We want our own analog mini servo for the model planes, cars and small robots our customers build. Today they buy it elsewhere and bundle it with our horns and receivers. Plan on 200,000 a year. We have our own assembly lines and toolroom, so tooling is fine if it brings the piece cost down. I need to be at or below $3 each, boxed.

It has to drop into the mounts people already have: an opening of 28.5 × 13.5 mm. Under the mounting face there's a relief for the lead at the output end, 7 mm wide and reaching 5 mm out. Two fixing screws sit 34.5 mm apart in rubber bushes. The bushes have a 4.2 mm neck and slip in from the ends through a 1.8 mm slot. Stay within 22 mm below the mounting face and 17 mm above it, and under 18 g with the lead. Our horns have 46 serrations on 5.9 mm and take an M2.5 screw. The lead needs at least 150 mm and the usual three-way 2.54 mm plug.

It runs on 4.8 to 6 V from the receiver. At 6 V I want 0.294 N m at stall, which is 3 kg on a 10 mm arm, and 60 degrees in 0.11 s unloaded. It should hold 1 kg on that arm for as long as the user likes. Pulses of 900 to 2,100 microseconds at 50 Hz should give 120 degrees of travel, and if someone forces the horn it mustn't run the position sensing off its range. Retailers ask for a V-0 housing. It's for fair weather and indoor use, so no waterproofing.

**Design reasoning**

**What 3 kg on the horn asks of a 13 mm body**

The stall torque is 0.294 N m and the lasting load is a third of it, 1 kg × 9.81 × 10 mm = 0.098 N m. With walls of about 0.9 mm beside the largest wheel, the body leaves room for wheels up to about 10.8 mm across. At the last wheel's pitch radius of 5.1 mm, stall puts 0.294 / 0.0051 = 58 N on the teeth. That force, in so small a wheel, governs the gear train.

To hold the price I avoid ball bearings, and metal gears wherever plastic will do. I use moulded gears and plain bearings, and give the space to tooth size.

**Motor and ratio**

A common N20 brushed motor gives 2.45 mN m at stall and 22,000 rpm unloaded on 6 V. It can be bought from many sources. If each gear stage passes 92 %, four stages pass 0.72. The ratio needed at 5.25 V is then 0.294 / (0.00245 × 5.25/6 × 0.72) = 190. I choose 194:1, as 7:34, 13:52, 8:32 and 8:20. Speed before friction is 22,000 / 194 = 113 rpm, or 60 degrees in 0.088 s.

Three stages would save a gear. They would need about 176:1, or 5.6 a stage if shared evenly. An 8:45 last stage in the same 10.8 mm has a module of about 0.23, against 0.51 now. The tooth force stays the same on teeth less than half the size, so they fail.

At a full 6 V the stalled motor would give 0.00245 × 194 × 0.72 = 0.34 N m, more than I want on acetal teeth. The controller therefore limits the mean motor voltage near standstill to about 5.25 V.

**Four stages in 28 mm**

Set out in a row, the four centre distances add up to 26.3 mm. The output wheel's 5.4 mm radius alone takes that past the body. I fold the train back and forth between two pins instead. The first and third gears share a 1.5 mm centre pin, and the second turns on a 1 mm pin above the motor. Motor and output are then 13.3 mm apart.

The motor stands upright, 15 mm long, within the depth allowed below the mounting face. Laid flat it would need a crown gear to turn the drive upward. The position sensor sits beside it, directly under the output.

The second pin lands almost over the motor shaft, so a bridge in the deck covers the motor pinion and carries that pin. The second wheel is hollow underneath and hangs round the bridge, which saves height.

**Teeth that share the load**

Faces grow with the force: 1.1, 1.7, 2.25 and 3.9 mm. The materials alternate so that unlike plastics meet: PA6 for the first gear, acetal for the second, PBT-GF30 for the third and acetal for the output. The motor pinion is brass, since only 0.28 mm is left between its tooth roots and the shaft.

Estimated root stress at stall is 63 MPa in the output wheel, against about 68 MPa for acetal. In the third gear it is 109 MPa against about 130. These are estimates, still to be tested.

**Keeping horn loads out of the sensor**

The output gear runs in two plain bearings. The upper, 5.91 mm in 5.99 mm, is in the top case, where a collar under the roof brings it to about 3 mm long. The lower is a 3.25 mm stem in a boss on the deck. Tooth force and a 3 kg pull on the horn together put about 80 N on the upper bearing: 80 / (5.91 × 3.05) = 4.4 MPa.

The sensor is a bought 5 kΩ potentiometer with 220 degrees of travel. Its flatted shaft fits a socket in the stem, where four small crush ribs take up the play. The ribs should slip at about 10 N, so the case takes a push or pull on the horn. A lug on the gear meets stops 90 degrees each side of neutral, 30 degrees beyond the commanded travel and inside the sensor's range. At stall torque the lug carries 62 N. It bears on a stop over 1.85 mm of height and 1.37 mm of width: 62 / (1.85 × 1.37) = 24.5 MPa. With 1 mm less height it would be about 53 MPa, which dents ABS. The lug spans 45 degrees, which keeps the bending at its root near 20 MPa. At 30 degrees it would be about 46.

**Three mouldings, four screws**

At 200,000 a year, injection moulding suits the case and all the larger gears. The case is V-0 ABS, parted at 6.3 and 19.3 mm above the base. The middle piece carries the motor seat, both pin seats and the lower bearing, so one tool sets those centres. The top piece carries the tabs, the upper bearing and the pins' upper sockets. The case's outer walls taper by half a degree for release.

Four 1.4 × 22 mm thread-forming screws pass up through the cover and middle case and reach 3.6 mm into the top. They close both seams, so no inserts or nuts are needed.

**Board and wires**

The board lies under the potentiometer on four posts of the cover. A foam pad, 3 mm thick in a 2.2 mm gap, holds it down. A small controller times the pulse, reads the potentiometer and drives the motor through a four-transistor bridge. Three wires run to the potentiometer and two to the motor, all soldered, because plugs would cost money and room. The 180 mm lead leaves through a rubber grommet that the two case pieces squeeze.

**Assembly and repair**

Lead, motor and potentiometer are soldered to the board on the bench. Motor and potentiometer go into the middle case from below, with the board hanging outside. Pins, gears and output go in from above, then the top case. The board, grommet and cover follow from below, and four screws close it. The label goes on last. For repair, the cover comes off and the board lifts out on its wires.

**Check against the brief**

- Opening 28.5 × 13.5 mm: to be tested. The body fits, at 28 × 13 mm, and the grommet's 3.2 mm fits the lead relief, but the servo has to go in tilted to get it there.
- Fixing: met, two 4.2 mm holes at 34.5 mm with 1.8 mm slots.
- Height: met, 19.45 mm of 22 mm below the mounting face over the screw heads and 15.7 mm of 17 mm above it with the shaft's end play.
- Mass: met by estimate, 16 g of 18 g with the lead.
- Horn, lead and plug: met, with 46 serrations on 5.9 mm, an M2.5 thread and a three-way 2.54 mm plug. The lead is 180 mm, against 150 mm.
- Stall torque at 6 V: to be tested. I calculate 0.30 N m, only 2 % over the target, and that rests on the assumed 92 % a stage. At 4.8 V it is about 0.27 N m.
- Speed at 6 V: not shown. At full motor speed I calculate near 0.093 s with friction, against 0.11 s. A move from rest takes longer, and is to be worked out and tested.
- Lasting 1 kg: not shown. The teeth carry a third of their stall load, about 21 MPa in the output wheel, and the creep this causes has to be worked out. The motor draws about 0.35 A and heats by 0.35² × 5 Ω = 0.6 W, so its temperature is to be tested.
- Travel of 120 degrees: met, ±60 degrees between stops at ±90. Pulse response is to be tested.
- Sensor kept in range: to be tested. The stops act at ±90 degrees, inside the sensor's ±110. By calculation they stand stall torque, with 24.5 MPa against about 40 for ABS. A harder push on the horn gives more, and from about 0.294 × 40 / 24.5 = 0.48 N m it would dent them. A test must show that they hold against a forced horn. If not, they need a larger face or a harder material.
- V-0 housing: the resin grade is V-0. The rating at our wall thickness is to be tested.
- 4.8 to 6 V supply: to be tested.
- $3: not costed. Parts, labour, tooling and box must be priced before release. Moulded gears, plain bearings, a stock motor and one set of screws serve it.

The weak spots stay open. There is no clutch, so a blow on the horn can strip teeth: you have yet to say whether it needs one. Warm acetal has less strength than I have counted, and only 7 % is spare at stall, so the output wheel needs a wider face or a stronger plastic. The centre pin presses its roof socket with about 17 MPa at stall. With the motor held, I expect about 2.9 degrees of play at the horn, which also needs your answer. With every tolerance at the loose end, tooth overlap can run short, so the gear centres need closer limits.

design.py (build123d, millimetres) builds the pieces and their assembly, and ends with product, the parts list, where each made piece names the folder of its shop programs. Its other words: bodies: what moves as one, the first standing still; joins: how the copies of a body hold; joints: a tree, each at 0 in the pose drawn; couples: gears, screws, belts and cables; cables: drawn only; order: each copy with the way it comes from, and how far; show: about six seconds of the product at work; stands: false if it is held, hung or bolted down; mounted: what a wall, door or bench holds; yearly: how many are made in a year; spec: the ratings, loads, sizes and flows of such a product; drives: what moves each axis; tools: tool points with their payload; tolerances: datums, sizes and fits that matter, by piece. Part 1 of 2:

FILE: design.py
"""Analog mini servo: three-piece case, brushed motor, four spur stages, potentiometer and control board."""
import math
from collections import namedtuple

from build123d import *


# ---- Case, outside. Heights count from the cover's base.
LENGTH, WIDTH, HEIGHT = 28, 13, 30.7
DRAFT = 0.5
LOW_SEAM, HIGH_SEAM = 6.3, 19.3
CORNER_R, TOP_CORNER_R, BASE_EDGE_R, TOP_EDGE_R = 0.6, 0.35, 0.25, 0.15
TAB_SPAN, TAB_T, TAB_R = 40.4, 1.6, 1
TAB_PITCH, TAB_HOLE, TAB_SLOT = 34.5, 4.2, 1.8  # mounting face: two slotted holes for the rubber bushes or 2 mm screws
MARK_X, MARK_Y, MARK_D, MARK_DEPTH = 15.2, 4, 1.9, 0.1  # ejector marks under the tabs
SHOULDER_Z, SHOULDER_END_X, PLINTH_Z = 24.5, -4.6, 26.65
PLINTH_FOOT_X, PLINTH_FOOT_W, PLINTH_TOP_X, PLINTH_TOP_W = -13.2, 12.5, -12.1, 12
LABEL_X, LABEL_L, LABEL_W, LABEL_R, LABEL_T, LABEL_RECESS, LABEL_GAP = -8, 6.8, 10.6, 0.7, 0.1, 0.25, 0.1
TOWER_X, TOWER_CHAMFER, HUMP_R, HUMP_BLEND = -0.2, 0.85, 4, 0.6
RING_D, RING_H, PIN_BOSS_D, PIN_BOSS_H = 8.4, 0.15, 2.3, 0.45
SCREW_X, SCREW_Y = 12.25, 4.9
RECESS_R, RECESS_DEPTH = 1.55, 0.9
DIMPLE_D, DIMPLE_DEPTH, GATE_D = 2, 0.3, 0.8

# ---- Case, inside
ROOM_X, ROOM_Y, POST_R, MOTOR_ROOM_R = 12.75, 5.3, 1.7, 6.15  # half sizes at the lower seam, and the corner posts
GEAR_ROOM_X, GEAR_ROOM_Y = 12.95, 5.5  # at the upper seam
MOTOR_END_POST_R, OUTPUT_END_POST_R = 1.55, 1.4
LIP_H, LIP_T, LIP_PLAY, LIP_FROM, LEAD_IN = 0.8, 0.9, 0.03, 3.3, 0.2  # locating lip round the output end of the upper seam
TONGUE_X = -13.3  # its partner at the motor end, set back into the tab's root to clear the second wheel
FLOOR_T, PEDESTAL_R, INSIDE_R, MOTOR_GAP = 1, 2.4, 0.3, 0.15
DECK_UNDER, DECK_TOP = 16.8, 17.85
PAD_WALL, DECK_PAD_TOP, HOOD_PAD_TOP = 0.45, 18.35, 20.15  # thrust pads under the first and second gear
HOOD_R, HOOD_UNDER, HOOD_TOP, SHUT_OFF = 3, 19, 19.95, 3  # bridge over the motor pinion
BOSS_D, BOSS_TOP, BOSS_OPEN, SHAFT_HOLE = 5.2, 21, 1.2, 1.7  # lower bearing of the output gear, open toward the first wheel
RIB_T, RIB_SPREAD, MOTOR_RIB_END, STOP_RIB_END, CROSS_WALL_END = 1.25, 2, 7.8, 9.8, 10.9
CORNER_RIB_X, CORNER_RIB_H = -0.15, 0.8
BEAD_R, BEAD_TIP_R, BEAD_L, POT_GRIP = 0.35, 0.2, 4.5, 0.1  # tapered crush beads on the potentiometer's ribs, and their bite a side
HOOK_T, HOOK_W, HOOK_BARB, HOOK_RAMP, WINDOW_W = 1.1, 3, 0.4, 0.9, 1.2  # two clips of the potentiometer
HOOK_FACE, HOOK_PLAY = 2.95, 0.1
LOW_ROOF, LABEL_ROOF, TOWER_ROOF = 23.5, 25.4, 29.75
LABEL_ROOM_X, LABEL_ROOM_Y, LABEL_ROOM_R, WALL = -11.4, 5.25, 2.9, 1
TIP_GAP, POCKET_GAP, SEAT_PLAY, PUSH_FIT, SEAT_ZONE, END_GAP = 0.25, 0.23, 0.1, 0.02, 0.07, 0.2
BOARD_POST, POST_PLAY = 1.2, 0.05

# ---- Gear train, motor to output. Face is the wheel's width and gap the clearance under the tips, in mm.
# In modules: the pinion's shift, addendum and extra thickness, and the root radii of pinion and wheel.
# In the last two stages the acetal teeth are the thicker ones, and the glass-filled teeth of the third gear the thinner.
Stage = namedtuple("Stage", "pinion wheel module angle shift addendum thicker rounds gap face")
STAGES = [Stage(7, 34, 0.3, 25, 0.35, 1.2, 0.3, (0.35, 0.35), 0.075, 1.1),
          Stage(13, 52, 0.2, 20, 0.4, 1.4, 0.25, (0.35, 0.35), 0.05, 1.7),
          Stage(8, 32, 0.325, 25, 0.45, 1.4, 0.55, (0.3, 0.55), 0.07, 2.25),
          Stage(8, 20, 0.51, 22.5, 0.39, 1.08, -0.05, (0.45, 0.52), 0.1, 3.9)]
BACKLASH = 0.04  # off the wheels' teeth
CENTRES = [stage.module * (stage.pinion + stage.wheel) / 2 for stage in STAGES]
RATIOS = [stage.wheel / stage.pinion for stage in STAGES]  # 194 : 1 in all
OUTPUT_X = 7
CENTRE_X = OUTPUT_X - CENTRES[3]
SECOND_X = CENTRE_X - CENTRES[1]
MOTOR_X = CENTRE_X - CENTRES[0]
AXIAL_PLAY, END_PLAY, WHEEL_GAP = 0.05, 0.1, 0.2
WEB_HUB_D, WEB_RIM, WEB_DEPTHS = 3.2, 1, (0.35, 0.85, 0.45)  # cored underside of the wheels
WELL_AT, WELL_D, WELL_DEPTH = 4, 1.1, 0.3  # gate well under the second wheel's rim
FIRST_Z = DECK_PAD_TOP + AXIAL_PLAY - WEB_DEPTHS[0]
SECOND_Z = HOOD_PAD_TOP + AXIAL_PLAY - WEB_DEPTHS[1]
THIRD_Z = SECOND_Z + STAGES[1].face + WHEEL_GAP
WHEEL_Z = THIRD_Z + STAGES[2].face + WHEEL_GAP
WHEEL_TOP = WHEEL_Z + STAGES[3].face
OUTPUT_Z = DECK_TOP + AXIAL_PLAY
FIRST_H, SECOND_H, THIRD_H = THIRD_Z - AXIAL_PLAY - FIRST_Z, WHEEL_Z - SECOND_Z, WHEEL_TOP - THIRD_Z
BORE_PLAY, PIN_CHAMFER, PIN_GAP = 0.04, 0.1, 0.1
CENTRE_PIN_D, CENTRE_PIN_L, CENTRE_PIN_Z = 1.5, 12.9, 17.25  # it ends under the boss on the hump
SECOND_PIN_D, SECOND_PIN_L, SECOND_PIN_Z = 1, 6.2, 19.3
PINION_Z, PINION_H = 17.75, 1

# ---- Output gear
SPLINE_D, SPLINE_ROOT_D, SPLINE_TEETH, SPLINE_LAND = 5.9, 5.55, 46, 0.08  # horn face: 46 serrations on 5.9 mm
SPLINE_FROM, SPLINE_TOP, SPLINE_CHAMFER, JOURNAL_PLAY = 31.1, 34.9, 0.5, 0.09
HORN_THREAD, HORN_PITCH, HORN_THREAD_L, HORN_HOLE_L, HORN_SINK_D = 2.5, 0.45, 5, 8.4, 2.8  # M2.5 for the horn screw
STEM_D, WHEEL_HUB_D, WHEEL_RIM, WHEEL_CORE = 3.25, 4.2, 1.3, 2  # the stem is the lower journal
SOCKET_L, SOCKET_PLAY = 4, 0.1  # for the potentiometer's shaft
# Four short ribs take the backlash out of the feedback, and slip at about 10 N, so that the case takes a push or pull on the horn
CRUSH_R, CRUSH_L, CRUSH_SPREAD, CRUSH = 0.2, 1.6, 0.7, 0.03
LUG_ANGLE, LUG_H, LUG_GAP = 45, 1.95, 0.15
COLLAR_R, STOP_R, STOP_ANGLE = 3.9, 8, 20
TRAVEL, HARD_STOP = 60, 90  # each way from neutral

# ---- Bought units
MOTOR_D, MOTOR_FLATS, MOTOR_L, MOTOR_CAP_L = 12, 10, 15, 1.5  # N20 frame
MOTOR_BOSS_D, MOTOR_BOSS_H, MOTOR_SHAFT_D, MOTOR_KNURL_D = 4, 0.7, 1, 1.06
MOTOR_TAIL_D, MOTOR_TAIL_H = 5, 0.6
MOTOR_TAG_X, TAG_W, TAG_T, TAG_H = 4, 0.8, 0.25, 1
POT_L, POT_W, POT_H, POT_R = 8, 9, 5, 1.5
POT_SHAFT_D, POT_FLAT, POT_TAG_Y, POT_TAG_PITCH = 1.5, 1.15, 1.6, 1.2
SCREW_D, SCREW_L, SCREW_PITCH, HEAD_D, HEAD_H = 1.4, 22, 0.45, 2.5, 1.05
SCREW_CLEAR, SCREW_PILOT = 1.5, 1.15
PLUG_L, PLUG_W, PLUG_T, PLUG_PITCH, PLUG_GRIP_W = 14, 7.8, 2.6, 2.54, 8.1  # JR servo plug: three sockets for 0.64 mm square pins
CONTACT_W, CONTACT_L, CONTACT_X = 1.5, 10, 3

# ---- Board, pad, grommet and wires
BOARD_Z, BOARD_T, BOARD_FROM, BOARD_TO, BOARD_W = 8.8, 0.8, -0.1, 12.6, 10.3
WAY_W, WAY_Y, WAY_R = 2.4, 4.25, 0.5  # notch in the board's edge for the potentiometer's wires
LEAD_HOLE, WIRE_HOLE = 0.6, 0.5
LEAD_PADS = [(6.9, k * 1.6) for k in (-1, 0, 1)]  # ground, supply, signal
MOTOR_PADS = [(11.55, k * 2.1) for k in (-1, 1)]
POT_PADS = [(7.4 + k * POT_TAG_PITCH, -4.05) for k in (-1, 0, 1)]
FOAM_X, FOAM_Y, FOAM_L, FOAM_W, FOAM_T, FOAM_R = 4.9, -0.7, 3, 3.6, 3, 0.5
GROMMET_Z = 5.2
NECK_W, NECK_H, NOTCH_W = 5, 2.5, 4.8  # the cases squeeze the neck by a fifth of its rubber, which grips the lead
FLANGE_W, FLANGE_H, FLANGE_T = 6.2, 3.7, 1.15
INNER_FLANGE_T = 0.8
NOSE_ROOT, NOSE_TIP, NOSE_END = (5.1, 3), (4.4, 2.3), 3.2
SEAM_W, SEAM_H = 0.3, 0.1  # ridge along each side of the grommet
LEAD_D, WIRE_D, WIRE_BEND, LOOP_Z = 1.2, 0.5, 2, 3.4
LEAD_TURN_R, COIL_Y, COIL_R, COIL_PITCH, COIL_TURNS = 5.2, 19.5, 4.2, 1.25, 3.5
PLUG_X, PLUG_Y = 2.5, 9

LIFT = HEAD_H - RECESS_DEPTH  # the servo stands on its screw heads
SCREWS = [(sx * SCREW_X, sy * SCREW_Y) for sx in (-1, 1) for sy in (-1, 1)]
POT_UNDER = DECK_UNDER - POT_H
MOTOR_UNDER = DECK_UNDER - MOTOR_L
TONGUE_W = 2 * (SCREW_Y - MOTOR_END_POST_R - LIP_PLAY)  # it fits between the screw posts
UP = (Align.CENTER, Align.CENTER, Align.MIN)
DOWN = (Align.CENTER, Align.CENTER, Align.MAX)


def lean(height, angle=DRAFT):
    return height * math.tan(math.radians(angle))


def polar(radius, angle):
    return radius * math.cos(angle), radius * math.sin(angle)


def wheel_tip(k):
    stage = STAGES[k]
    return stage.module * (stage.wheel / 2 + 1 - stage.shift)


def wheel_root(k):
    stage = STAGES[k]
    return CENTRES[k] - pinion_tip(k) - stage.gap


def pinion_tip(k):
    stage = STAGES[k]
    return stage.module * (stage.pinion / 2 + stage.addendum)


def pinion_root(k):
    return CENTRES[k] - wheel_tip(k) - STAGES[k].gap


def involute_outline(stage, teeth, thicker, root, tip, root_round, phase):
    """A spur gear's section. The flanks run radially inside the base circle, and blend into the root. With phase 0 a tooth lies on +X, with 0.5 a gap."""
    alpha, pitch, blend = math.radians(stage.angle), 2 * math.pi / teeth, root_round * stage.module
    base, reach = stage.module * teeth / 2 * math.cos(alpha), root + blend
    foot = (math.pi / 2 + thicker) / teeth + math.tan(alpha) - alpha

    def flank(roll):
        """Radius and angle from the tooth's middle, that far along the base circle's tangent."""
        return math.hypot(base, roll), foot - roll / base + math.atan(roll / base)

    first, last = max(math.sqrt(max(reach ** 2 - base ** 2, 0)) - blend, 0), math.sqrt(tip ** 2 - base ** 2)
    points = [flank(first + (last - first) * share) for share in (0, 0.35, 0.6, 0.8, 1)]
    if first:
        start, end = points[0], (root, foot - first / base + math.atan((first + blend) / base))
    else:
        start, end = (math.sqrt(reach ** 2 - blend ** 2), foot), (root, foot + math.asin(blend / reach))
    with BuildSketch() as section:
        with BuildLine():
            for k in range(teeth):
                mid = (k + phase) * pitch
                for side in (-1, 1):
                    low, bottom, *curve = [polar(r, mid + side * turn) for r, turn in (start, end, *points)]
                    ThreePointArc(*curve[:3])
                    ThreePointArc(*curve[2:])
                    RadiusArc(low, bottom, side * blend)
                    if not first:
                        Line(low, curve[0])
                Line(*[polar(tip, mid + side * points[-1][1]) for side in (-1, 1)])
                Line(polar(root, mid + end[1]), polar(root, mid + pitch - end[1]))
        make_face()
    return section.sketch


def wheel_outline(k):
    stage = STAGES[k]
    return involute_outline(stage, stage.wheel, -stage.thicker - BACKLASH / stage.module, wheel_root(k), wheel_tip(k), stage.rounds[1], 0)


def pinion_outline(k):
    """A gap faces its wheel, which lies toward -X in the second stage and toward +X in the others."""
    stage = STAGES[k]
    phase = 0.5 + (stage.pinion / 2 if k == 1 else 0)
    return involute_outline(stage, stage.pinion, stage.thicker, pinion_root(k), pinion_tip(k), stage.rounds[0], phase)


def drafted(sketch, height, angle=DRAFT):
    """A level sketch drawn up (or down, if height is negative), narrowing by the draft angle."""
    way, solids = Vector(0, 0, math.copysign(1, height)), []
    for face in sketch.faces():
        prism = Solid.extrude(face, way * abs(height))
        sides = [side for side in prism.faces() if abs(side.normal_at().Z) < 0.5]
        solids.append(prism.draft(sides, Plane(face.center(), z_dir=way), angle))
    return Part(solids)


def pocket(sketch, depth):
    """A drafted room whose far end has round corners."""
    room = drafted(sketch, depth).solid()
    return room.fillet(INSIDE_R, room.edges().group_by(Axis.Z)[-1 if depth > 0 else 0])


def room_outline(plane, inset=0):
    """The inside over the deck: a rectangle less the four screw posts."""
    with BuildSketch(plane) as room:
        Rectangle(2 * (GEAR_ROOM_X - inset), 2 * (GEAR_ROOM_Y - inset))
        for x, y in SCREWS:
            post = (MOTOR_END_POST_R if x < 0 else OUTPUT_END_POST_R) + inset
            with Locations((x + math.copysign(post, x), y + math.copysign(post, y))):
                RectangleRounded(4 * post, 4 * post, post, mode=Mode.SUBTRACT)
    return room.sketch


def lower_room_outline(plane):
    """The inside under the deck: round at the motor's end, with two screw posts at the other."""
    with BuildSketch(plane) as room:
        with Locations((MOTOR_X, 0)):
            Circle(MOTOR_ROOM_R)
            Rectangle(LENGTH, WIDTH, align=(Align.MIN, Align.CENTER))
        Rectangle(2 * ROOM_X, 2 * ROOM_Y, mode=Mode.INTERSECT)
        with Locations(*[(x + POST_R, y + math.copysign(POST_R, y)) for x, y in SCREWS if x > 0]):
            RectangleRounded(4 * POST_R, 4 * POST_R, POST_R, mode=Mode.SUBTRACT)
    return room.sketch


def corner_outline(plane, radius):
    """Four rounded squares that start at that radius round the screws and run out past the corners."""
    with BuildSketch(plane) as corners:
        with Locations(*[(x + math.copysign(radius, x), y + math.copysign(radius, y)) for x, y in SCREWS]):
            RectangleRounded(4 * radius, 4 * radius, radius)
    return corners.sketch


def sector(plane, inner, outer, start, sweep):
    with BuildSketch(plane) as face:
        with BuildLine():
            a, b = CenterArc((0, 0), inner, start, sweep), CenterArc((0, 0), outer, start, sweep)
            Line(a @ 0, b @ 0)
            Line(a @ 1, b @ 1)
        make_face()
    return face.sketch


def flatted_outline(plane, diameter, across):
    with BuildSketch(plane) as face:
        Circle(diameter / 2)
        with Locations((across - diameter / 2, 0)):
            Rectangle(diameter, diameter, align=(Align.MIN, Align.CENTER), mode=Mode.SUBTRACT)
    return face.sketch


def motor_outline(plane, inset=0):
    with BuildSketch(plane) as face:
        Circle(MOTOR_D / 2 - inset)
        Rectangle(2 * MOTOR_D, MOTOR_FLATS - 2 * inset, mode=Mode.INTERSECT)
    return face.sketch


def level(z, origin_z, x=0):
    """A level plane at height z of the case, in a piece whose origin lies at origin_z."""
    return Plane(origin=(x, 0, z - origin_z))


def make_top_case():
    """Origin: the middle of the upper seam."""
    z0 = HIGH_SEAM
    with BuildPart() as tower:
        with BuildSketch() as plan:
            with Locations((TOWER_X, 0)):
                Rectangle(LENGTH / 2 - TOWER_X, WIDTH, align=(Align.MIN, Align.CENTER))
            with Locations((CENTRE_X, 0)):
                Circle(HUMP_R)
            fillet([v for v in plan.vertices() if abs(v.X - TOWER_X) < 0.01 and abs(v.Y) < WIDTH / 2 - 1], HUMP_BLEND)
        extrude(amount=HEIGHT - z0, taper=DRAFT)
        chamfer(tower.edges().group_by(Axis.Z)[-1], TOWER_CHAMFER)
        fillet(tower.edges().group_by(Axis.Z)[-1], 2 * TOP_EDGE_R)

    with BuildPart() as case:
        # body with its sloping shoulder
        with BuildSketch():
            Rectangle(LENGTH, WIDTH)
        extrude(amount=PLINTH_Z - z0, taper=DRAFT)
        with BuildSketch(Plane.XZ):
            Polygon((-LENGTH / 2, SHOULDER_Z - z0), (SHOULDER_END_X, PLINTH_Z - z0), (-LENGTH / 2, PLINTH_Z - z0), align=None)
        extrude(amount=WIDTH, both=True, mode=Mode.SUBTRACT)
        fillet([e for e in case.edges().filter_by(Axis.Y, reverse=True) if e.bounding_box().min.Z > 1]
               + [case.edges().filter_by(Axis.Y).group_by(Axis.Z)[1][0]], TOP_EDGE_R)
        add(tower.part)
        with BuildSketch():
            RectangleRounded(LENGTH, WIDTH, TOP_CORNER_R)
        extrude(amount=HEIGHT, taper=DRAFT, mode=Mode.INTERSECT)

        # label plinth with bevelled front and sides
        with BuildPart() as plinth:
            for z, x, width in ((SHOULDER_Z, PLINTH_FOOT_X, PLINTH_FOOT_W), (PLINTH_Z, PLINTH_TOP_X, PLINTH_TOP_W)):
                with BuildSketch(level(z, z0, x)):
                    RectangleRounded(TOWER_X - x, width, TOP_CORNER_R, align=(Align.MIN, Align.CENTER))
            loft(ruled=True)
            fillet(plinth.edges().group_by(Axis.Z)[-1], TOP_EDGE_R)
        with BuildSketch(level(PLINTH_Z, z0, LABEL_X), mode=Mode.PRIVATE) as plan:
            RectangleRounded(LABEL_L + 2 * LABEL_GAP, LABEL_W + 2 * LABEL_GAP, LABEL_R + LABEL_GAP)
        add(drafted(plan.sketch, -LABEL_RECESS, 5), mode=Mode.SUBTRACT)

        # mounting tabs
        with BuildPart() as tabs:
            with BuildSketch():
                RectangleRounded(TAB_SPAN, WIDTH, TAB_R)
            extrude(amount=TAB_T, taper=DRAFT)
            fillet(tabs.edges().group_by(Axis.Z)[-1], TOP_EDGE_R)
        with BuildSketch(Plane.XY.offset(TAB_T), mode=Mode.PRIVATE) as plan:
            with GridLocations(TAB_PITCH, 0, 2, 1):
                Circle(TAB_HOLE / 2)
            with GridLocations(TAB_PITCH + TAB_HOLE, 0, 2, 1):
                Rectangle(TAB_HOLE, TAB_SLOT)
        add(drafted(plan.sketch, -TAB_T), mode=Mode.SUBTRACT)
        with GridLocations(2 * MARK_X, 2 * MARK_Y, 2, 2):
            Cylinder(MARK_D / 2, MARK_DEPTH, align=UP, mode=Mode.SUBTRACT)

        # ring round the shaft, boss over the centre pin
        with Locations((OUTPUT_X, 0, HEIGHT - z0)):
            Cone(RING_D / 2, RING_D / 2 - RING_H / 2, RING_H, align=UP)
        with Locations((CENTRE_X, 0, HEIGHT - z0)):
            Cylinder(PIN_BOSS_D / 2, PIN_BOSS_H, align=UP)
        fillet(case.edges().sort_by(Axis.Z)[-1], PIN_BOSS_H - 0.05)

        # stepped gear room
        add(pocket(room_outline(Plane.XY), LOW_ROOF - z0), mode=Mode.SUBTRACT)
        with BuildSketch(mode=Mode.PRIVATE) as plan:
            add(room_outline(Plane.XY))
            with Locations((TOWER_X + WALL, 0)):
                Rectangle(LENGTH, WIDTH, align=(Align.MAX, Align.CENTER), mode=Mode.SUBTRACT)
            with Locations((CENTRE_X, 0)):
                Circle(HUMP_R - WALL)
        add(pocket(plan.sketch, TOWER_ROOF - z0), mode=Mode.SUBTRACT)
        for x, k, roof in ((OUTPUT_X, 3, TOWER_ROOF), (CENTRE_X, 2, WHEEL_Z + 2 * INSIDE_R)):
            with BuildSketch(level(z0, z0, x), mode=Mode.PRIVATE) as plan:
                Circle(wheel_tip(k) + POCKET_GAP)
            add(pocket(plan.sketch, roof - z0), mode=Mode.SUBTRACT)
        with BuildSketch(level(z0, z0, LABEL_ROOM_X), mode=Mode.PRIVATE) as plan:
            RectangleRounded(OUTPUT_X - LABEL_ROOM_X, 2 * LABEL_ROOM_Y, LABEL_ROOM_R, align=(Align.MIN, Align.CENTER))
        add(pocket(plan.sketch, LABEL_ROOF - z0), mode=Mode.SUBTRACT)

        # rebate for the middle case's tongue
        with BuildSketch(level(z0, z0, TONGUE_X - LIP_PLAY), mode=Mode.PRIVATE) as plan:
            Rectangle(LIP_T, TONGUE_W + 2 * LIP_PLAY, align=(Align.MIN, Align.CENTER))
        add(drafted(plan.sketch, LIP_H + END_GAP), mode=Mode.SUBTRACT)

        # collar that lengthens the output bearing and is its thrust face, and two stop blocks for the gear's lug that run on into the walls
        start, roof = HARD_STOP + LUG_ANGLE / 2, level(TOWER_ROOF, z0, OUTPUT_X)
        with BuildSketch(mode=Mode.PRIVATE) as plan:
            Circle(COLLAR_R)
            for first in (start, -start - STOP_ANGLE):
                add(sector(Plane.XY, SPLINE_D / 2, STOP_R, first, STOP_ANGLE))
            Rectangle(LENGTH, 2 * (GEAR_ROOM_Y + INSIDE_R), mode=Mode.INTERSECT)
        extrude(roof * plan.sketch, TOWER_ROOF - WHEEL_TOP - END_PLAY, dir=(0, 0, -1))

        # output bearing and pin sockets
        bore = (SPLINE_D + JOURNAL_PLAY) / 2
        with Locations((OUTPUT_X, 0, WHEEL_TOP + END_PLAY - z0)):
            Cylinder(bore, HEIGHT + RING_H - WHEEL_TOP, align=UP, mode=Mode.SUBTRACT)
            Cone(bore + PIN_CHAMFER, bore - PIN_CHAMFER, 2 * PIN_CHAMFER, align=UP, mode=Mode.SUBTRACT)
        for x, pin, gear_top, roof, pin_top in ((CENTRE_X, CENTRE_PIN_D, THIRD_Z + THIRD_H, TOWER_ROOF, CENTRE_PIN_Z + CENTRE_PIN_L),
                                                (SECOND_X, SECOND_PIN_D, SECOND_Z + SECOND_H, LABEL_ROOF, SECOND_PIN_Z + SECOND_PIN_L)):
            mouth, bore = gear_top + END_PLAY, (pin + PUSH_FIT) / 2
            with Locations((x, 0, mouth - z0)):
                Cone(bore + WALL, bore + WALL + 0.1, roof - mouth, align=UP)
                Cylinder(bore, pin_top + PIN_GAP - mouth, align=UP, mode=Mode.SUBTRACT)
                Cone(bore + PIN_CHAMFER, bore - PIN_CHAMFER, 2 * PIN_CHAMFER, align=UP, mode=Mode.SUBTRACT)

        # pilot holes of the case screws, cored up to the roof over them
        for x, y in SCREWS:
            depth = (HEIGHT - TOWER_CHAMFER if x > 0 else SHOULDER_Z) - WALL - z0
            with Locations((x, y)):
                Cone(SCREW_PILOT / 2, SCREW_PILOT / 2 - lean(depth), depth, align=UP, mode=Mode.SUBTRACT)
                Cone(SCREW_CLEAR / 2, SCREW_CLEAR / 2 - 0.3, 0.3, align=UP, mode=Mode.SUBTRACT)
    return case.part


def hood_core():
    """The room under the bridge, for the motor's bearing boss and pinion."""
    bore, step = (MOTOR_BOSS_D + PUSH_FIT) / 2, DECK_UNDER + MOTOR_BOSS_H + 0.1
    with BuildPart() as core:
        with BuildSketch(Plane.XZ):
            Polygon((0, DECK_UNDER), (bore + LEAD_IN, DECK_UNDER), (bore, DECK_UNDER + LEAD_IN), (bore, step),
                    (bore - lean(HOOD_UNDER - step, SHUT_OFF), HOOD_UNDER), (0, HOOD_UNDER), align=None)
        revolve(axis=Axis.Z)
    return Pos(MOTOR_X, 0, -LOW_SEAM) * core.part


def both_sides(solid):
    """That solid, and its mirror image beyond the output's axis."""
    return [solid, solid.mirror(Plane.YZ.offset(OUTPUT_X))]


def hook_windows():
    """The openings in the deck through which the mould forms the clips' barbs."""
    high, face = DECK_TOP - POT_UNDER + HOOK_PLAY, HOOK_FACE
    with BuildPart() as window:
        for z, start, end, width in ((DECK_TOP, face - lean(high), face + WINDOW_W, HOOK_W + 2 * lean(high, SHUT_OFF)),
                                     (DECK_TOP - high, face, face + WINDOW_W - lean(high, SHUT_OFF), HOOK_W)):
            with BuildSketch(level(z, LOW_SEAM, start)):
                Rectangle(end - start, width, align=(Align.MIN, Align.CENTER))
        loft(ruled=True)
    return both_sides(window.part)


def make_middle_case():
    """Origin: the middle of the lower seam."""
    z0 = LOW_SEAM
    with BuildPart() as case:
        with BuildSketch(level(HIGH_SEAM, z0), mode=Mode.PRIVATE) as plan:
            RectangleRounded(LENGTH, WIDTH, CORNER_R)
        add(drafted(plan.sketch, z0 - HIGH_SEAM))

        # lip and tongue for the top case, and the sunken deck, widened round the first and second wheel
        with BuildSketch(level(HIGH_SEAM, z0), mode=Mode.PRIVATE) as plan:
            add(room_outline(Plane.XY, LIP_PLAY))
            with Locations((LIP_FROM, 0)):
                Rectangle(LENGTH, WIDTH, align=(Align.MAX, Align.CENTER), mode=Mode.SUBTRACT)
            with Locations((TONGUE_X, 0)):
                Rectangle(LIP_T, TONGUE_W, align=(Align.MIN, Align.CENTER))
        add(drafted(plan.sketch, LIP_H))
        chamfer(case.edges().group_by(Axis.Z)[-1], LEAD_IN)
        well = room_outline(level(HIGH_SEAM + LIP_H, z0), LIP_PLAY + LIP_T)
        add(drafted(well, DECK_TOP - HIGH_SEAM - LIP_H), mode=Mode.SUBTRACT)
        for x, k in ((CENTRE_X, 0), (SECOND_X, 1)):
            with Locations((x, 0, HIGH_SEAM - z0)):
                Cylinder(wheel_tip(k) + TIP_GAP, HIGH_SEAM - DECK_TOP, align=DOWN, mode=Mode.SUBTRACT)

        # room for motor, potentiometer and board
        add(pocket(lower_room_outline(Plane.XY), DECK_UNDER - z0), mode=Mode.SUBTRACT)

        # two ribs on each of the motor's flats, and a rib in each corner that locates board and cover
        with BuildSketch(level(DECK_UNDER, z0), mode=Mode.PRIVATE) as plan:
            with Locations((MOTOR_X, 0)):
                with GridLocations(2 * RIB_SPREAD, MOTOR_FLATS + SEAT_PLAY + WALL, 2, 2):
                    Rectangle(RIB_T, WALL)
            with Locations((CORNER_RIB_X - RIB_T / 2, 0)):
                with GridLocations(0, 2 * (ROOM_Y - CORNER_RIB_H) + RIB_T, 1, 2):
                    Rectangle(RIB_T, RIB_T)
        add(drafted(plan.sketch, MOTOR_RIB_END - DECK_UNDER))

        # cross wall, run into the corner ribs
        with BuildSketch(level(DECK_UNDER, z0, MOTOR_X + MOTOR_D / 2 + SEAT_PLAY), mode=Mode.PRIVATE) as plan:
            Rectangle(RIB_T, 2 * ROOM_Y + WALL, align=(Align.MIN, Align.CENTER))
            with GridLocations(0, 2 * (ROOM_Y - CORNER_RIB_H) + RIB_T, 1, 2):
                Rectangle(RIB_T, RIB_T)
        add(drafted(plan.sketch, CROSS_WALL_END - DECK_UNDER))

        # ribs with crush beads that grip the potentiometer against turning; their ends stop the board
        with BuildSketch(level(DECK_UNDER, z0, OUTPUT_X), mode=Mode.PRIVATE) as plan:
            with GridLocations(2 * RIB_SPREAD, POT_W + 2 * SEAT_PLAY + WALL, 2, 2):
                Rectangle(RIB_T, WALL)
        add(drafted(plan.sketch, STOP_RIB_END - DECK_UNDER))
        with Locations((OUTPUT_X, 0, DECK_UNDER - z0)):
            with GridLocations(2 * RIB_SPREAD, POT_W + 2 * (BEAD_R - POT_GRIP), 2, 2):
                Cone(BEAD_TIP_R, BEAD_R, BEAD_L, align=DOWN)

        # a clip under each end of the potentiometer; its sides lean as the mould's shut-off does
        face, root, catch = HOOK_FACE, DECK_UNDER - z0, POT_UNDER - HOOK_PLAY - z0
        with BuildPart(mode=Mode.PRIVATE) as hook:
            with BuildSketch(Plane.XZ):
                Polygon((face - HOOK_T - lean(POT_H + HOOK_RAMP), root), (face - HOOK_T, catch - HOOK_RAMP), (face - 0.15, catch - HOOK_RAMP),
                        (face + HOOK_BARB, catch - 0.15), (face + HOOK_BARB, root), align=None)
            extrude(amount=HOOK_W, both=True)
            with BuildSketch(level(DECK_UNDER, z0, face), mode=Mode.PRIVATE) as plan:
                Rectangle(POT_L, HOOK_W + 2 * lean(root - catch, SHUT_OFF))
            add(drafted(plan.sketch, -2 * POT_H, SHUT_OFF), mode=Mode.INTERSECT)
        add(both_sides(hook.part))
        add(hook_windows(), mode=Mode.SUBTRACT)

        # bridge over the motor pinion, cut back round the first wheel
        with BuildSketch(level(DECK_TOP, z0, MOTOR_X)):
            Circle(HOOD_R)
            with Locations((CENTRES[0], 0)):
                Circle(wheel_tip(0) + TIP_GAP, mode=Mode.SUBTRACT)
        extrude(amount=HOOD_TOP - DECK_TOP, taper=DRAFT)
        add(hood_core(), mode=Mode.SUBTRACT)

        # thrust pads with the pins' seats
        for x, pin, wall, foot, top, seat in ((CENTRE_X, CENTRE_PIN_D, WALL, DECK_TOP, DECK_PAD_TOP, CENTRE_PIN_Z),
                                              (SECOND_X, SECOND_PIN_D, PAD_WALL, HOOD_TOP, HOOD_PAD_TOP, SECOND_PIN_Z)):
            bore = (pin + PUSH_FIT) / 2
            with Locations((x, 0, top - z0)):
                Cylinder(pin / 2 + wall, top - foot, align=DOWN)
                Cylinder(bore, top - seat, align=DOWN, mode=Mode.SUBTRACT)
                Cone(bore - PIN_CHAMFER, bore + PIN_CHAMFER, 2 * PIN_CHAMFER, align=DOWN, mode=Mode.SUBTRACT)

        # lower bearing of the output gear; its floor takes the thrust, and the potentiometer's shaft passes freely
        with BuildSketch(level(DECK_TOP, z0, OUTPUT_X)):
            Circle(BOSS_D / 2)
            with Locations((-BOSS_OPEN, 0)):
                Rectangle(BOSS_D, BOSS_D, align=(Align.MAX, Align.CENTER), mode=Mode.SUBTRACT)
        extrude(amount=BOSS_TOP - DECK_TOP, taper=DRAFT)
        bore = (STEM_D + JOURNAL_PLAY) / 2
        with Locations((OUTPUT_X, 0, BOSS_TOP - z0)):
            Cylinder(bore, BOSS_TOP - DECK_TOP, align=DOWN, mode=Mode.SUBTRACT)
            Cone(bore - LEAD_IN, bore + LEAD_IN, 2 * LEAD_IN, align=DOWN, mode=Mode.SUBTRACT)
        with Locations((OUTPUT_X, 0, DECK_UNDER - z0)):
            Cylinder(SHAFT_HOLE / 2, DECK_TOP - DECK_UNDER, align=UP, mode=Mode.SUBTRACT)
            Cone(SHAFT_HOLE / 2 + LEAD_IN, SHAFT_HOLE / 2 - LEAD_IN, 2 * LEAD_IN, align=UP, mode=Mode.SUBTRACT)

        with Locations(*SCREWS):
            Cone(SCREW_CLEAR / 2, SCREW_CLEAR / 2 + lean(HIGH_SEAM - z0), HIGH_SEAM - z0, align=UP, mode=Mode.SUBTRACT)
    return case.part


def grommet_notch():
    with BuildSketch(level(LOW_SEAM, 0, ROOM_X)) as plan:
        Rectangle(4, NOTCH_W)
    return drafted(plan.sketch, 2 * (GROMMET_Z - LOW_SEAM), SHUT_OFF)


def make_bottom_cover():
    """Origin: the middle of the base."""
    with BuildPart() as cover:
        with BuildSketch(level(LOW_SEAM, 0), mode=Mode.PRIVATE) as plan:
            RectangleRounded(LENGTH, WIDTH, CORNER_R)
        add(drafted(plan.sketch, -LOW_SEAM))
        add(drafted(corner_outline(Plane.XY, RECESS_R), RECESS_DEPTH, 3), mode=Mode.SUBTRACT)
        fillet(cover.edges().group_by(Axis.Z)[0], BASE_EDGE_R)

        # the tray's room, with a pedestal over each recess
        with BuildPart(mode=Mode.SUBTRACT):
            add(pocket(lower_room_outline(level(LOW_SEAM, 0)), FLOOR_T - LOW_SEAM))
            add(drafted(corner_outline(level(FLOOR_T, 0), PEDESTAL_R), MOTOR_UNDER - MOTOR_GAP - FLOOR_T, 3), mode=Mode.SUBTRACT)

        # four posts rise into the middle case, locate in its corners and carry the board
        ends = (CORNER_RIB_X - POST_PLAY + BOARD_POST / 2, SCREW_X - POST_R - POST_PLAY - BOARD_POST / 2)
        posts = [(x, side * (ROOM_Y - POST_PLAY - BOARD_POST / 2)) for x in ends for side in (-1, 1)]
        with BuildSketch(level(LOW_SEAM, 0)):
            with Locations(*posts):
                Rectangle(BOARD_POST, BOARD_POST)
        extrude(amount=BOARD_Z - LOW_SEAM, taper=DRAFT)
        chamfer(cover.edges().group_by(Axis.Z)[-1], LEAD_IN)

        # up to the seam they are ribs, joined to the wall and to the screw posts
        grow = lean(LOW_SEAM - FLOOR_T)
        with BuildSketch(level(FLOOR_T, 0)):
            for x, y in posts:
                past = WALL if x > OUTPUT_X else 0
                with Locations((x + past / 2, y + math.copysign(WALL / 4, y))):
                    Rectangle(BOARD_POST + past + 2 * grow, BOARD_POST + WALL / 2 + 2 * grow)
        extrude(amount=LOW_SEAM - FLOOR_T, taper=DRAFT)

        # steps under the motor's end cap
        with BuildSketch(level(FLOOR_T, 0, MOTOR_X)):
            with GridLocations(2 * RIB_SPREAD, MOTOR_FLATS - 0.4, 2, 2):
                Rectangle(RIB_T, 1.8)
        extrude(amount=MOTOR_UNDER - MOTOR_GAP - FLOOR_T, taper=DRAFT)
        add(grommet_notch(), mode=Mode.SUBTRACT)

        # gate dimple with its pip
        Cone(DIMPLE_D / 2, DIMPLE_D / 2 - DIMPLE_DEPTH, DIMPLE_DEPTH, align=UP, mode=Mode.SUBTRACT)
        Cone(GATE_D / 2, GATE_D / 2 - 0.02, DIMPLE_DEPTH, align=UP)

        with Locations(*[(x, y, RECESS_DEPTH) for x, y in SCREWS]):
            Cone(SCREW_CLEAR / 2, SCREW_CLEAR / 2 + lean(LOW_SEAM - RECESS_DEPTH), LOW_SEAM - RECESS_DEPTH, align=UP, mode=Mode.SUBTRACT)
    return cover.part


def make_output_gear():
    """Origin: the foot of the stem."""
    z0 = OUTPUT_Z
    with BuildPart() as gear:
        # serrated shaft with a chamfered tip
        pitch, land = 2 * math.pi / SPLINE_TEETH, SPLINE_LAND / SPLINE_D
        with BuildSketch(level(SPLINE_FROM, z0)):
            Polygon(*[polar(d / 2, k * pitch + turn) for k in range(SPLINE_TEETH)
                      for d, turn in ((SPLINE_D, -land), (SPLINE_D, land), (SPLINE_ROOT_D, pitch / 2))], align=None)
        extrude(amount=SPLINE_TOP - SPLINE_FROM)
        with Locations((0, 0, SPLINE_TOP - z0)):
            Cone(SPLINE_D / 2 - SPLINE_CHAMFER + 4, SPLINE_D / 2 - SPLINE_CHAMFER, 4, align=DOWN, mode=Mode.INTERSECT)
        with Locations((0, 0, WHEEL_TOP - z0)):
            Cylinder(SPLINE_D / 2 + 0.005, SPLINE_FROM - WHEEL_TOP, align=UP)

        # wheel, cored from below, with its stop lug and stem
        extrude(Pos(Z=WHEEL_Z - z0) * wheel_outline(3), STAGES[3].face, dir=(0, 0, 1))
        extrude(sector(level(WHEEL_Z, z0), COLLAR_R + LUG_GAP, wheel_tip(3) + 0.005, -LUG_ANGLE / 2, LUG_ANGLE), STAGES[3].face + LUG_H, dir=(0, 0, 1))
        with BuildSketch(level(WHEEL_Z, z0)):
            Circle(wheel_root(3) - WHEEL_RIM)
            Circle(WHEEL_HUB_D / 2, mode=Mode.SUBTRACT)
        extrude(amount=WHEEL_CORE, taper=3, mode=Mode.SUBTRACT)
        Cylinder(STEM_D / 2, WHEEL_Z - z0, align=UP)
        chamfer(gear.edges().group_by(Axis.Z)[0], PIN_CHAMFER)

        # flatted socket for the potentiometer's shaft, with crush ribs at its far end
        socket = flatted_outline(Plane.XY, POT_SHAFT_D + SOCKET_PLAY, POT_FLAT + SOCKET_PLAY)
        extrude(socket, SOCKET_L - CRUSH_L, mode=Mode.SUBTRACT)
        with BuildSketch():
            add(socket)
            with PolarLocations(POT_SHAFT_D / 2 - CRUSH + CRUSH_R, 2, 125, 220):
                Circle(CRUSH_R, mode=Mode.SUBTRACT)
            with Locations((POT_FLAT - POT_SHAFT_D / 2 - CRUSH + CRUSH_R, 0)):
                with GridLocations(0, CRUSH_SPREAD, 1, 2):
                    Circle(CRUSH_R, mode=Mode.SUBTRACT)
        extrude(amount=SOCKET_L, mode=Mode.SUBTRACT)
        Cone(POT_SHAFT_D / 2 + LEAD_IN, POT_FLAT - POT_SHAFT_D / 2 - 0.1, 0.8, align=UP, mode=Mode.SUBTRACT)

        # tapped hole for the horn screw
        with Locations((0, 0, SPLINE_TOP - z0)):
            Cylinder((HORN_THREAD - HORN_PITCH) / 2, HORN_HOLE_L, align=DOWN, mode=Mode.SUBTRACT)
            CounterSinkHole(HORN_THREAD / 2, HORN_SINK_D / 2, HORN_THREAD_L, 90)
    return gear.part


def compound_gear(stage, pin, height, sunk=False):
    """The wheel of one stage under the pinion of the next; a sunk gear rides on its web. Origin: the wheel's underside."""
    face, depth, rim = STAGES[stage].face, WEB_DEPTHS[stage], wheel_root(stage) - WEB_RIM
    with BuildPart() as gear:
        extrude(wheel_outline(stage), face, dir=(0, 0, 1))
        extrude(pinion_outline(stage + 1), height, dir=(0, 0, 1))
        with BuildPart(mode=Mode.SUBTRACT):
            Cone(rim, rim - depth / 4, depth, align=UP)
            if not sunk:
                Cone(WEB_HUB_D / 2 - depth, WEB_HUB_D / 2, depth, align=UP, mode=Mode.SUBTRACT)
        Cylinder((pin + BORE_PLAY) / 2, height, align=UP, mode=Mode.SUBTRACT)
        with Locations((0, 0, depth if sunk else 0)):
            Cone(pin / 2 + LEAD_IN, pin / 2, LEAD_IN, align=UP, mode=Mode.SUBTRACT)
    return gear.part


def make_first_gear():
    return compound_gear(0, CENTRE_PIN_D, FIRST_H, sunk=True)


def make_second_gear():
    """Its gate lies in a well, so that the pip clears the first wheel."""
    with BuildPart() as gear:
        add(compound_gear(1, SECOND_PIN_D, SECOND_H, sunk=True))
        with Locations(polar(WELL_AT, math.pi / STAGES[2].pinion)):
            Cone(WELL_D / 2, WELL_D / 2 - lean(WELL_DEPTH, 10), WELL_DEPTH, align=UP, mode=Mode.SUBTRACT)
    return gear.part


def make_third_gear():
    return compound_gear(2, CENTRE_PIN_D, THIRD_H)


def make_motor_pinion():
    """Pressed on the knurl of the motor's shaft."""
    with BuildPart() as pinion:
        extrude(pinion_outline(0), PINION_H, dir=(0, 0, 1))
        Cylinder(MOTOR_SHAFT_D / 2, PINION_H, align=UP, mode=Mode.SUBTRACT)
        Cone(MOTOR_SHAFT_D / 2 + PIN_CHAMFER, MOTOR_SHAFT_D / 2, PIN_CHAMFER, align=UP, mode=Mode.SUBTRACT)
    return pinion.part


def gear_pin(diameter, length):
    """Pushed into its seat by hand, and captive between deck and roof."""
    with BuildPart() as pin:
        Cylinder(diameter / 2, length, align=UP)
        chamfer(pin.edges().filter_by(GeomType.CIRCLE), PIN_CHAMFER)
    return pin.part


def make_centre_pin():
    return gear_pin(CENTRE_PIN_D, CENTRE_PIN_L)


def make_second_pin():
    return gear_pin(SECOND_PIN_D, SECOND_PIN_L)


def make_grommet():
    """Origin: where the lead passes the case's end face."""
    wall = LENGTH / 2 - ROOM_X
    with BuildPart() as grommet:
        with BuildSketch(Plane.YZ):
            RectangleRounded(FLANGE_W, FLANGE_H, 0.6)
        extrude(amount=FLANGE_T)
        fillet(grommet.edges().group_by(Axis.X)[-1], 0.35)
        for x, size in ((FLANGE_T, NOSE_ROOT), (NOSE_END, NOSE_TIP)):
            with BuildSketch(Plane.YZ.offset(x)):
                RectangleRounded(*size, 0.4)
        loft(ruled=True)
        fillet(grommet.edges().group_by(Axis.X)[-1], 0.15)

        # the ridge along its sides
        with BuildSketch():
            side = [(0, FLANGE_W / 2 + SEAM_H), (FLANGE_T - SEAM_W, FLANGE_W / 2 + SEAM_H), (FLANGE_T + SEAM_H, FLANGE_W / 2 - SEAM_W),
                    (FLANGE_T + SEAM_H, NOSE_ROOT[0] / 2 + SEAM_H), (NOSE_END - SEAM_H, NOSE_TIP[0] / 2 + SEAM_H)]
            Polygon(*[(x, -y) for x, y in side], *side[::-1], align=None)
        extrude(amount=SEAM_W / 2, both=True)

        # neck in the cover's notch, and inner flange
        with BuildSketch(Plane.YZ):
            Rectangle(NECK_W, NECK_H)
        extrude(amount=-wall)
        with BuildSketch(Plane.YZ.offset(-wall)):
            RectangleRounded(FLANGE_W, FLANGE_H, 0.6)
        extrude(amount=-INNER_FLANGE_T)
        with BuildSketch(Plane.YZ):
            SlotOverall(3 * LEAD_D, LEAD_D)
        extrude(amount=NOSE_END, both=True, mode=Mode.SUBTRACT)
    return grommet.part


def make_label():
    with BuildPart() as label:
        with BuildSketch():
            RectangleRounded(LABEL_L, LABEL_W, LABEL_R)
        extrude(amount=LABEL_T)
    return label.part

def make_foam_pad():
    """Drawn free: it is squeezed between potentiometer and board, and keeps the board down on its posts."""
    with BuildPart() as pad:
        with BuildSketch():
            RectangleRounded(FOAM_L, FOAM_W, FOAM_R)
        extrude(amount=FOAM_T)
    return pad.part


def board_outline():
    with BuildSketch() as outline:
        with Locations((BOARD_FROM, 0)):
            Rectangle(BOARD_TO - BOARD_FROM, BOARD_W, align=(Align.MIN, Align.CENTER))
        add(corner_outline(Plane.XY, POST_R + 0.15), mode=Mode.SUBTRACT)
        with Locations((OUTPUT_X, WAY_Y)):
            RectangleRounded(WAY_W, BOARD_W, WAY_R, align=(Align.CENTER, Align.MIN), mode=Mode.SUBTRACT)
    return outline.sketch


def make_control_board():
    """The bare board, cut round the two screw posts and notched for three wires. Origin: its underside, on the case's axis."""
    with BuildPart() as board:
        extrude(board_outline(), BOARD_T)
        with Locations(*LEAD_PADS):
            Hole(LEAD_HOLE / 2)
        with Locations(*MOTOR_PADS, *POT_PADS):
            Hole(WIRE_HOLE / 2)
    return board.part


def make_motor():
    """Can with its two magnets, bushes, end cap and solder tags. Origin: the front face."""
    with BuildPart() as motor:
        extrude(motor_outline(Plane.XY), -MOTOR_L)
        chamfer(motor.edges().group_by(Axis.Z)[-1], 0.3)
        Cylinder(MOTOR_BOSS_D / 2, MOTOR_BOSS_H, align=UP)
        with Locations((0, 0, -MOTOR_L)):
            Cylinder(MOTOR_TAIL_D / 2, MOTOR_TAIL_H, align=DOWN)
            with GridLocations(2 * MOTOR_TAG_X, 0, 2, 1):
                Box(TAG_W, TAG_T, MOTOR_TAIL_H, align=DOWN)
        with Locations((0, 0, -0.8)):
            Cylinder(4.2, MOTOR_L - MOTOR_CAP_L - 0.8, align=DOWN, mode=Mode.SUBTRACT)
        with Locations((0, 0, MOTOR_BOSS_H)):
            Cylinder(MOTOR_SHAFT_D / 2 + 0.02, MOTOR_L + MOTOR_BOSS_H + 0.05, align=DOWN, mode=Mode.SUBTRACT)
    return motor.part


def make_motor_rotor():
    """Three-pole iron armature, commutator and shaft with a knurled end."""
    with BuildPart() as rotor:
        with Locations((0, 0, -2)):
            Cylinder(4, 8, align=DOWN)
            with PolarLocations(4, 3):
                Box(3, 1, 8, align=DOWN, mode=Mode.SUBTRACT)
        with Locations((0, 0, -0.9)):
            Cylinder(1.2, MOTOR_L - MOTOR_CAP_L - 1, align=DOWN)
        with Locations((0, 0, PINION_Z + PINION_H - DECK_UNDER)):
            Cylinder(MOTOR_SHAFT_D / 2, MOTOR_L + PINION_Z + PINION_H - DECK_UNDER, align=DOWN)
            Cylinder(MOTOR_KNURL_D / 2, PINION_H, align=DOWN)
        chamfer(rotor.edges().sort_by(Axis.Z)[-1], 0.1)
    return rotor.part


def make_potentiometer():
    """Body with three solder tags. Origin: the face that bears on the deck."""
    with BuildPart() as body:
        with BuildSketch():
            RectangleRounded(POT_L, POT_W, POT_R)
        extrude(amount=-POT_H)
        chamfer(body.edges().group_by(Axis.Z)[-1], 0.3)
        with Locations((0, POT_TAG_Y, -POT_H)):
            with GridLocations(POT_TAG_PITCH, 0, 3, 1):
                Box(TAG_W, TAG_T, TAG_H, align=DOWN)
        Cylinder(POT_SHAFT_D / 2 + 0.02, POT_H / 2, align=DOWN, mode=Mode.SUBTRACT)
        with Locations((0, 0, -POT_H / 2)):
            Cylinder(3.3, 1.2, align=DOWN, mode=Mode.SUBTRACT)
    return body.part


def make_potentiometer_shaft():
    """Flatted shaft on its wiper disc."""
    with BuildPart() as shaft:
        with Locations((0, 0, -POT_H / 2 - 0.05)):
            Cylinder(3.1, 1.1, align=DOWN)
            Cylinder(POT_SHAFT_D / 2, POT_H / 2 + OUTPUT_Z - DECK_UNDER + 0.05, align=UP)
        extrude(flatted_outline(level(OUTPUT_Z, DECK_UNDER), POT_SHAFT_D, POT_FLAT), SOCKET_L - 0.3)
        chamfer(shaft.edges().group_by(Axis.Z)[-1], LEAD_IN)
    return shaft.part


def make_case_screw():
    """Cross-recessed pan head. Origin: under the head; the shank points to -Z."""
    with BuildPart() as screw:
        Cylinder(HEAD_D / 2, HEAD_H, align=UP)
        fillet(screw.edges().sort_by(Axis.Z)[-1], 0.6)
        Cylinder(SCREW_D / 2, SCREW_L, align=DOWN)
        chamfer(screw.edges().sort_by(Axis.Z)[0], 0.3)
        for plane in (Plane.XZ, Plane.YZ):
            with BuildSketch(plane):
                Polygon((-0.85, HEAD_H), (-0.25, 0.2), (0.25, 0.2), (0.85, HEAD_H), align=None)
            extrude(amount=0.2, both=True, mode=Mode.SUBTRACT)
    return screw.part


def make_plug():
    """Housing with three latch windows. Origin: under the end where the wires go in."""
    with BuildPart() as plug:
        Box(PLUG_L, PLUG_W, PLUG_T, align=(Align.MIN, Align.CENTER, Align.MIN))
        chamfer(plug.edges().filter_by(Axis.X).group_by(Axis.Z)[0], 0.5)
        Box(5, PLUG_GRIP_W, PLUG_T, align=(Align.MIN, Align.CENTER, Align.MIN))
        with GridLocations(0, PLUG_PITCH, 1, 3):
            with Locations((0, 0, PLUG_T / 2)):
                Box(CONTACT_X + CONTACT_L, CONTACT_W, CONTACT_W, align=(Align.MIN, Align.CENTER, Align.CENTER), mode=Mode.SUBTRACT)
                Box(PLUG_L, 0.9, 0.9, align=(Align.MIN, Align.CENTER, Align.CENTER), mode=Mode.SUBTRACT)
            with Locations((9, 0, PLUG_T)):
                Box(1.8, CONTACT_W, PLUG_T / 2, align=DOWN, mode=Mode.SUBTRACT)
                with Locations((-2.2, CONTACT_W / 2 - 0.15), (-2.2, 0.15 - CONTACT_W / 2)):
                    Box(2.6, 0.3, PLUG_T / 2, align=DOWN, mode=Mode.SUBTRACT)
    return plug.part


def make_plug_contact():
    with BuildPart() as contact:
        Box(CONTACT_L, CONTACT_W, CONTACT_W, align=(Align.MIN, Align.CENTER, Align.CENTER))
        with Locations((CONTACT_L, 0)):
            Box(6, 0.64, 0.64, align=(Align.MAX, Align.CENTER, Align.CENTER), mode=Mode.SUBTRACT)
    return contact.part


def at(x, z, y=0):
    """A point of the case, in the product's frame."""
    return [x, y, LIFT + z]


PLUG_Z, PLUG_TURN = PLUG_GRIP_W / 2, (-90, 0, 180)


def lead_wire(k):
    """Wire k of the ribbon (-1 ground, 0 supply, 1 signal), from its hole in the board to its contact in the plug."""
    side, (pad_x, pad_y), turn_x = k * LEAD_D, LEAD_PADS[k + 1], LENGTH / 2 + NOSE_END
    run_x, twist = turn_x + LEAD_TURN_R, side * math.sqrt(0.5)
    way = [(at(pad_x, BOARD_Z, pad_y), [0, 0, -1]), (at(pad_x + BOARD_Z - GROMMET_Z, GROMMET_Z, side), [1, 0, 0]),
           (at(turn_x, GROMMET_Z, side), [1, 0, 0]), (at(run_x - side, GROMMET_Z, LEAD_TURN_R), [0, 1, 0]),
           (at(run_x - twist, GROMMET_Z + twist, (LEAD_TURN_R + COIL_Y) / 2 - COIL_R / 2), [0.1 * k, 1, 0.1 * k])]
    sink, sink_steps = LIFT + GROMMET_Z - 1.5 * LEAD_D, 6
    for step in range(round(8 * COIL_TURNS) + 1):
        radius, (cos, sin) = COIL_R + COIL_PITCH * step / 8, polar(1, step * math.pi / 4)
        slope = sink / (sink_steps * radius * math.pi / 4) * (0 < step < sink_steps)
        z = GROMMET_Z + side - sink * min(step / sink_steps, 1)
        way.append((at(run_x - COIL_R + radius * cos, z, COIL_Y + radius * sin), [-sin, cos, -slope]))
    return way + [([PLUG_X - x, PLUG_Y, PLUG_Z + k * PLUG_PITCH], [-1, 0, 0]) for x in (0, CONTACT_X)]


def motor_wire(k):
    """From tag k, along one side of the cover's floor, and up beside the lead to the board."""
    (pad_x, pad_y), low, bend, side = MOTOR_PADS[k], MOTOR_UNDER - MOTOR_TAIL_H / 2, 3, 2 * k - 1
    tag_x = MOTOR_X - side * MOTOR_TAG_X
    return [(at(tag_x, low, side * TAG_T / 2), [0, side, 0]), (at(tag_x + bend, low, side * bend), [1, 0, 0]),
            (at(pad_x - bend, low, pad_y), [1, 0, 0]), (at(pad_x, low + bend, pad_y), [0, 0, 1]), (at(pad_x, BOARD_Z, pad_y), [0, 0, 1])]


def pot_wire(k):
    """From tag k, down through the board's notch, across under the lead and up into the board: 22 mm, enough to solder it outside the case."""
    (pad_x, pad_y), high, turn = POT_PADS[k], POT_UNDER - TAG_H / 2, LOOP_Z + WIRE_BEND
    tag_x, way_x, way_y = OUTPUT_X + (k - 1) * POT_TAG_PITCH, OUTPUT_X + (k - 1) * WAY_W / 4, (WAY_Y + BOARD_W / 2) / 2
    return [(at(tag_x, high, POT_TAG_Y + TAG_T / 2), [0, 1, 0]), (at(way_x, high - WIRE_BEND, way_y), [0, 0, -1]),
            (at(way_x, turn, way_y), [0, 0, -1]), (at(way_x, LOOP_Z, way_y - WIRE_BEND), [0, -1, 0]),
            (at(pad_x, LOOP_Z, pad_y + WIRE_BEND), [0, -1, 0]), (at(pad_x, turn, pad_y), [0, 0, 1]), (at(pad_x, BOARD_Z, pad_y), [0, 0, 1])]


def cable(diameter, finish, way):
    return {"d": diameter, "finish": finish, "through": [["case", point, direction] for point, direction in way]}


if __name__ == "__main__":
    screw, contact = make_case_screw(), make_plug_contact()
    assembly = Compound(children=[
        Location(at(0, LOW_SEAM)) * make_middle_case(),  # Middle case-1
        Location(at(0, HIGH_SEAM)) * make_top_case(),  # Top case-1
        Location(at(0, 0)) * make_bottom_cover(),  # Bottom cover-1
        Location(at(OUTPUT_X, OUTPUT_Z)) * make_output_gear(),  # Output gear-1
        Location(at(CENTRE_X, THIRD_Z)) * make_third_gear(),  # Third gear-1
        Location(at(SECOND_X, SECOND_Z)) * make_second_gear(),  # Second gear-1
        Location(at(CENTRE_X, FIRST_Z)) * make_first_gear(),  # First gear-1
        Location(at(MOTOR_X, PINION_Z)) * make_motor_pinion(),  # Motor pinion-1
        Location(at(CENTRE_X, CENTRE_PIN_Z)) * make_centre_pin(),  # Centre pin-1
        Location(at(SECOND_X, SECOND_PIN_Z)) * make_second_pin(),  # Second pin-1
        Location(at(MOTOR_X, DECK_UNDER)) * make_motor(),  # Motor-1
        Location(at(MOTOR_X, DECK_UNDER)) * make_motor_rotor(),  # Motor rotor-1
        Location(at(OUTPUT_X, DECK_UNDER)) * make_potentiometer(),  # Potentiometer-1
        Location(at(OUTPUT_X, DECK_UNDER)) * make_potentiometer_shaft(),  # Potentiometer shaft-1
        Location(at(0, BOARD_Z)) * make_control_board(),  # Control board-1
        Location(at(FOAM_X, BOARD_Z + BOARD_T, FOAM_Y)) * make_foam_pad(),  # Foam pad-1
        Location(at(LENGTH / 2, GROMMET_Z)) * make_grommet(),  # Grommet-1
        Location(at(LABEL_X, PLINTH_Z - LABEL_RECESS)) * make_label(),  # Label-1
        *[Location(at(x, RECESS_DEPTH, y), (180, 0, 0)) * screw for x, y in SCREWS],  # Case screw
        Location((PLUG_X, PLUG_Y - PLUG_T / 2, PLUG_Z), PLUG_TURN) * make_plug(),  # Plug-1
        *[Location((PLUG_X - CONTACT_X, PLUG_Y, PLUG_Z + k * PLUG_PITCH), PLUG_TURN) * contact for k in (-1, 0, 1)],  # Plug contact
    ])

MOTOR = "brushed iron-core DC motor N20, 6 V, 22000 rpm, stall 2.45 mN m at 1.2 A, knurled 1 mm shaft"
POTENTIOMETER = "servo potentiometer 5 kOhm linear, 9 mm, 220 degrees, flatted 1.5 mm shaft"
LEAD = "servo lead 180 mm, 3 x 28 AWG, with JR plug 2.54 mm, 3 A"
CONTACTS = [f"Plug contact-{k}" for k in (1, 2, 3)]
STALL = 0.294  # N m at 6 V
RUNNING, BEARING_BORE, BEARING_ZONE = [-0.04, 0.04], [-0.03, 0.07], 0.1
Z = [0, 0, 1]
ABOVE, BELOW = Z, [0, 0, -1]

product = {
    "name": "Analog mini servo with plastic gears",
    "yearly": 200000,
    "pieces": {
        "Top case": {"folder": "top_case", "material": "ABS V0", "finish": "#2d2b33 plastic"},
        "Middle case": {"folder": "middle_case", "material": "ABS V0", "finish": "#2d2b33 plastic"},
        "Bottom cover": {"folder": "bottom_cover", "material": "ABS V0", "finish": "#2d2b33 plastic"},
        "Output gear": {"folder": "output_gear", "material": "acetal (POM)", "finish": "white plastic"},
        "Third gear": {"folder": "third_gear", "material": "PBT-GF30", "finish": "white plastic"},
        "Second gear": {"folder": "second_gear", "material": "acetal (POM)", "finish": "white plastic"},
        "First gear": {"folder": "first_gear", "material": "PA6", "finish": "white plastic"},
        "Motor pinion": {"folder": "motor_pinion", "material": "brass C360", "finish": "brass"},
        "Centre pin": {"folder": "centre_pin", "material": "bearing steel 100Cr6", "finish": "steel"},
        "Second pin": {"folder": "second_pin", "material": "bearing steel 100Cr6", "finish": "steel"},
        "Control board": {"folder": "control_board", "material": "FR4", "finish": "green plastic"},
        "Foam pad": {"folder": "foam_pad", "material": "foam", "finish": "dark grey foam"},
        "Grommet": {"folder": "grommet", "material": "rubber NBR", "finish": "black rubber"},
        "Label": {"folder": "label", "material": "PET", "finish": "#33241f plastic"},
        "Motor": {"bought": MOTOR, "material": "steel", "finish": "zinc steel", "grams": 4.2},
        "Motor rotor": {"bought": MOTOR, "material": "steel", "finish": "copper", "grams": 1.8},
        "Potentiometer": {"bought": POTENTIOMETER, "material": "PBT-GF30", "finish": "black plastic", "grams": 0.6},
        "Potentiometer shaft": {"bought": POTENTIOMETER, "material": "brass", "finish": "brass", "grams": 0.3},
        "Case screw": {"bought": "thread-forming screw for plastics PA1.4x22, cross-recessed pan head", "material": "steel", "finish": "blackened steel",
                       "threads": [{"male": True, "d": SCREW_D, "pitch": -SCREW_PITCH, "from": [0, 0, 6 - SCREW_L], "to": [0, 0, -SCREW_L]}]},
        "Plug": {"bought": LEAD, "material": "PA6", "finish": "black plastic", "grams": 1.7},  # housing 0.3 g, and the lead's three wires counted with it
        "Plug contact": {"bought": LEAD, "material": "phosphor bronze", "finish": "gold", "grams": 0.05},
    },
    "bodies": {
        "case": ["Middle case-1"],
        "output": ["Output gear-1", "Potentiometer shaft-1"],
        "third gear": ["Third gear-1"],
        "second gear": ["Second gear-1"],
        "first gear": ["First gear-1"],
        "rotor": ["Motor rotor-1", "Motor pinion-1"],
    },
    "joins": [
        ["Motor pinion-1", "Motor rotor-1", "press"],
        ["Output gear-1", "Potentiometer shaft-1", "press"],  # on four crush ribs; the flat carries the torque
        ["Motor-1", "Middle case-1", "glue"],  # a dab on the front face; the ribs on the flats carry the torque
        ["Potentiometer-1", "Middle case-1", "snap"],  # two clips, and four crush beads against turning
        ["Foam pad-1", "Control board-1", "glue"],  # self-adhesive, as is the label
        ["Label-1", "Top case-1", "glue"],
    ],
    "joints": [  # teeth, pins and journal are greased
        # 900 to 2100 microseconds give 120 degrees; the lug meets its stops 30 degrees further on at each end
        {"name": "output", "type": "hinge", "on": "case", "moves": "output", "at": at(OUTPUT_X, HEIGHT), "axis": Z, "range": [-TRAVEL, TRAVEL]},
        {"name": "third gear", "type": "hinge", "on": "case", "moves": "third gear", "at": at(CENTRE_X, THIRD_Z + THIRD_H / 2), "axis": Z},
        {"name": "second gear", "type": "hinge", "on": "case", "moves": "second gear", "at": at(SECOND_X, SECOND_Z + SECOND_H / 2), "axis": Z},
        {"name": "first gear", "type": "hinge", "on": "case", "moves": "first gear", "at": at(CENTRE_X, FIRST_Z + FIRST_H / 2), "axis": Z},
        {"name": "rotor", "type": "hinge", "on": "case", "moves": "rotor", "at": at(MOTOR_X, DECK_UNDER), "axis": Z},
    ],
    "couples": [
        {"follows": "third gear", "drive": "output", "ratio": -RATIOS[3], "between": ["Third gear-1", "Output gear-1"]},
        {"follows": "second gear", "drive": "third gear", "ratio": -RATIOS[2], "between": ["Second gear-1", "Third gear-1"]},
        {"follows": "first gear", "drive": "second gear", "ratio": -RATIOS[1], "between": ["First gear-1", "Second gear-1"]},
        {"follows": "rotor", "drive": "first gear", "ratio": -RATIOS[0], "between": ["Motor pinion-1", "First gear-1"]},
    ],
    "drives": [{"joint": "output", "by": ["Motor-1", "Motor rotor-1"], "rated": 0.098, "peak": STALL, "speed": 545, "brake": False}],
    # The payload hangs 10 mm out on the user's horn, which is no part of the servo; the tool point stands on the shaft's end
    "tools": [{"on": "Output gear-1", "at": at(OUTPUT_X, SPLINE_TOP), "payload_kg": 1}],
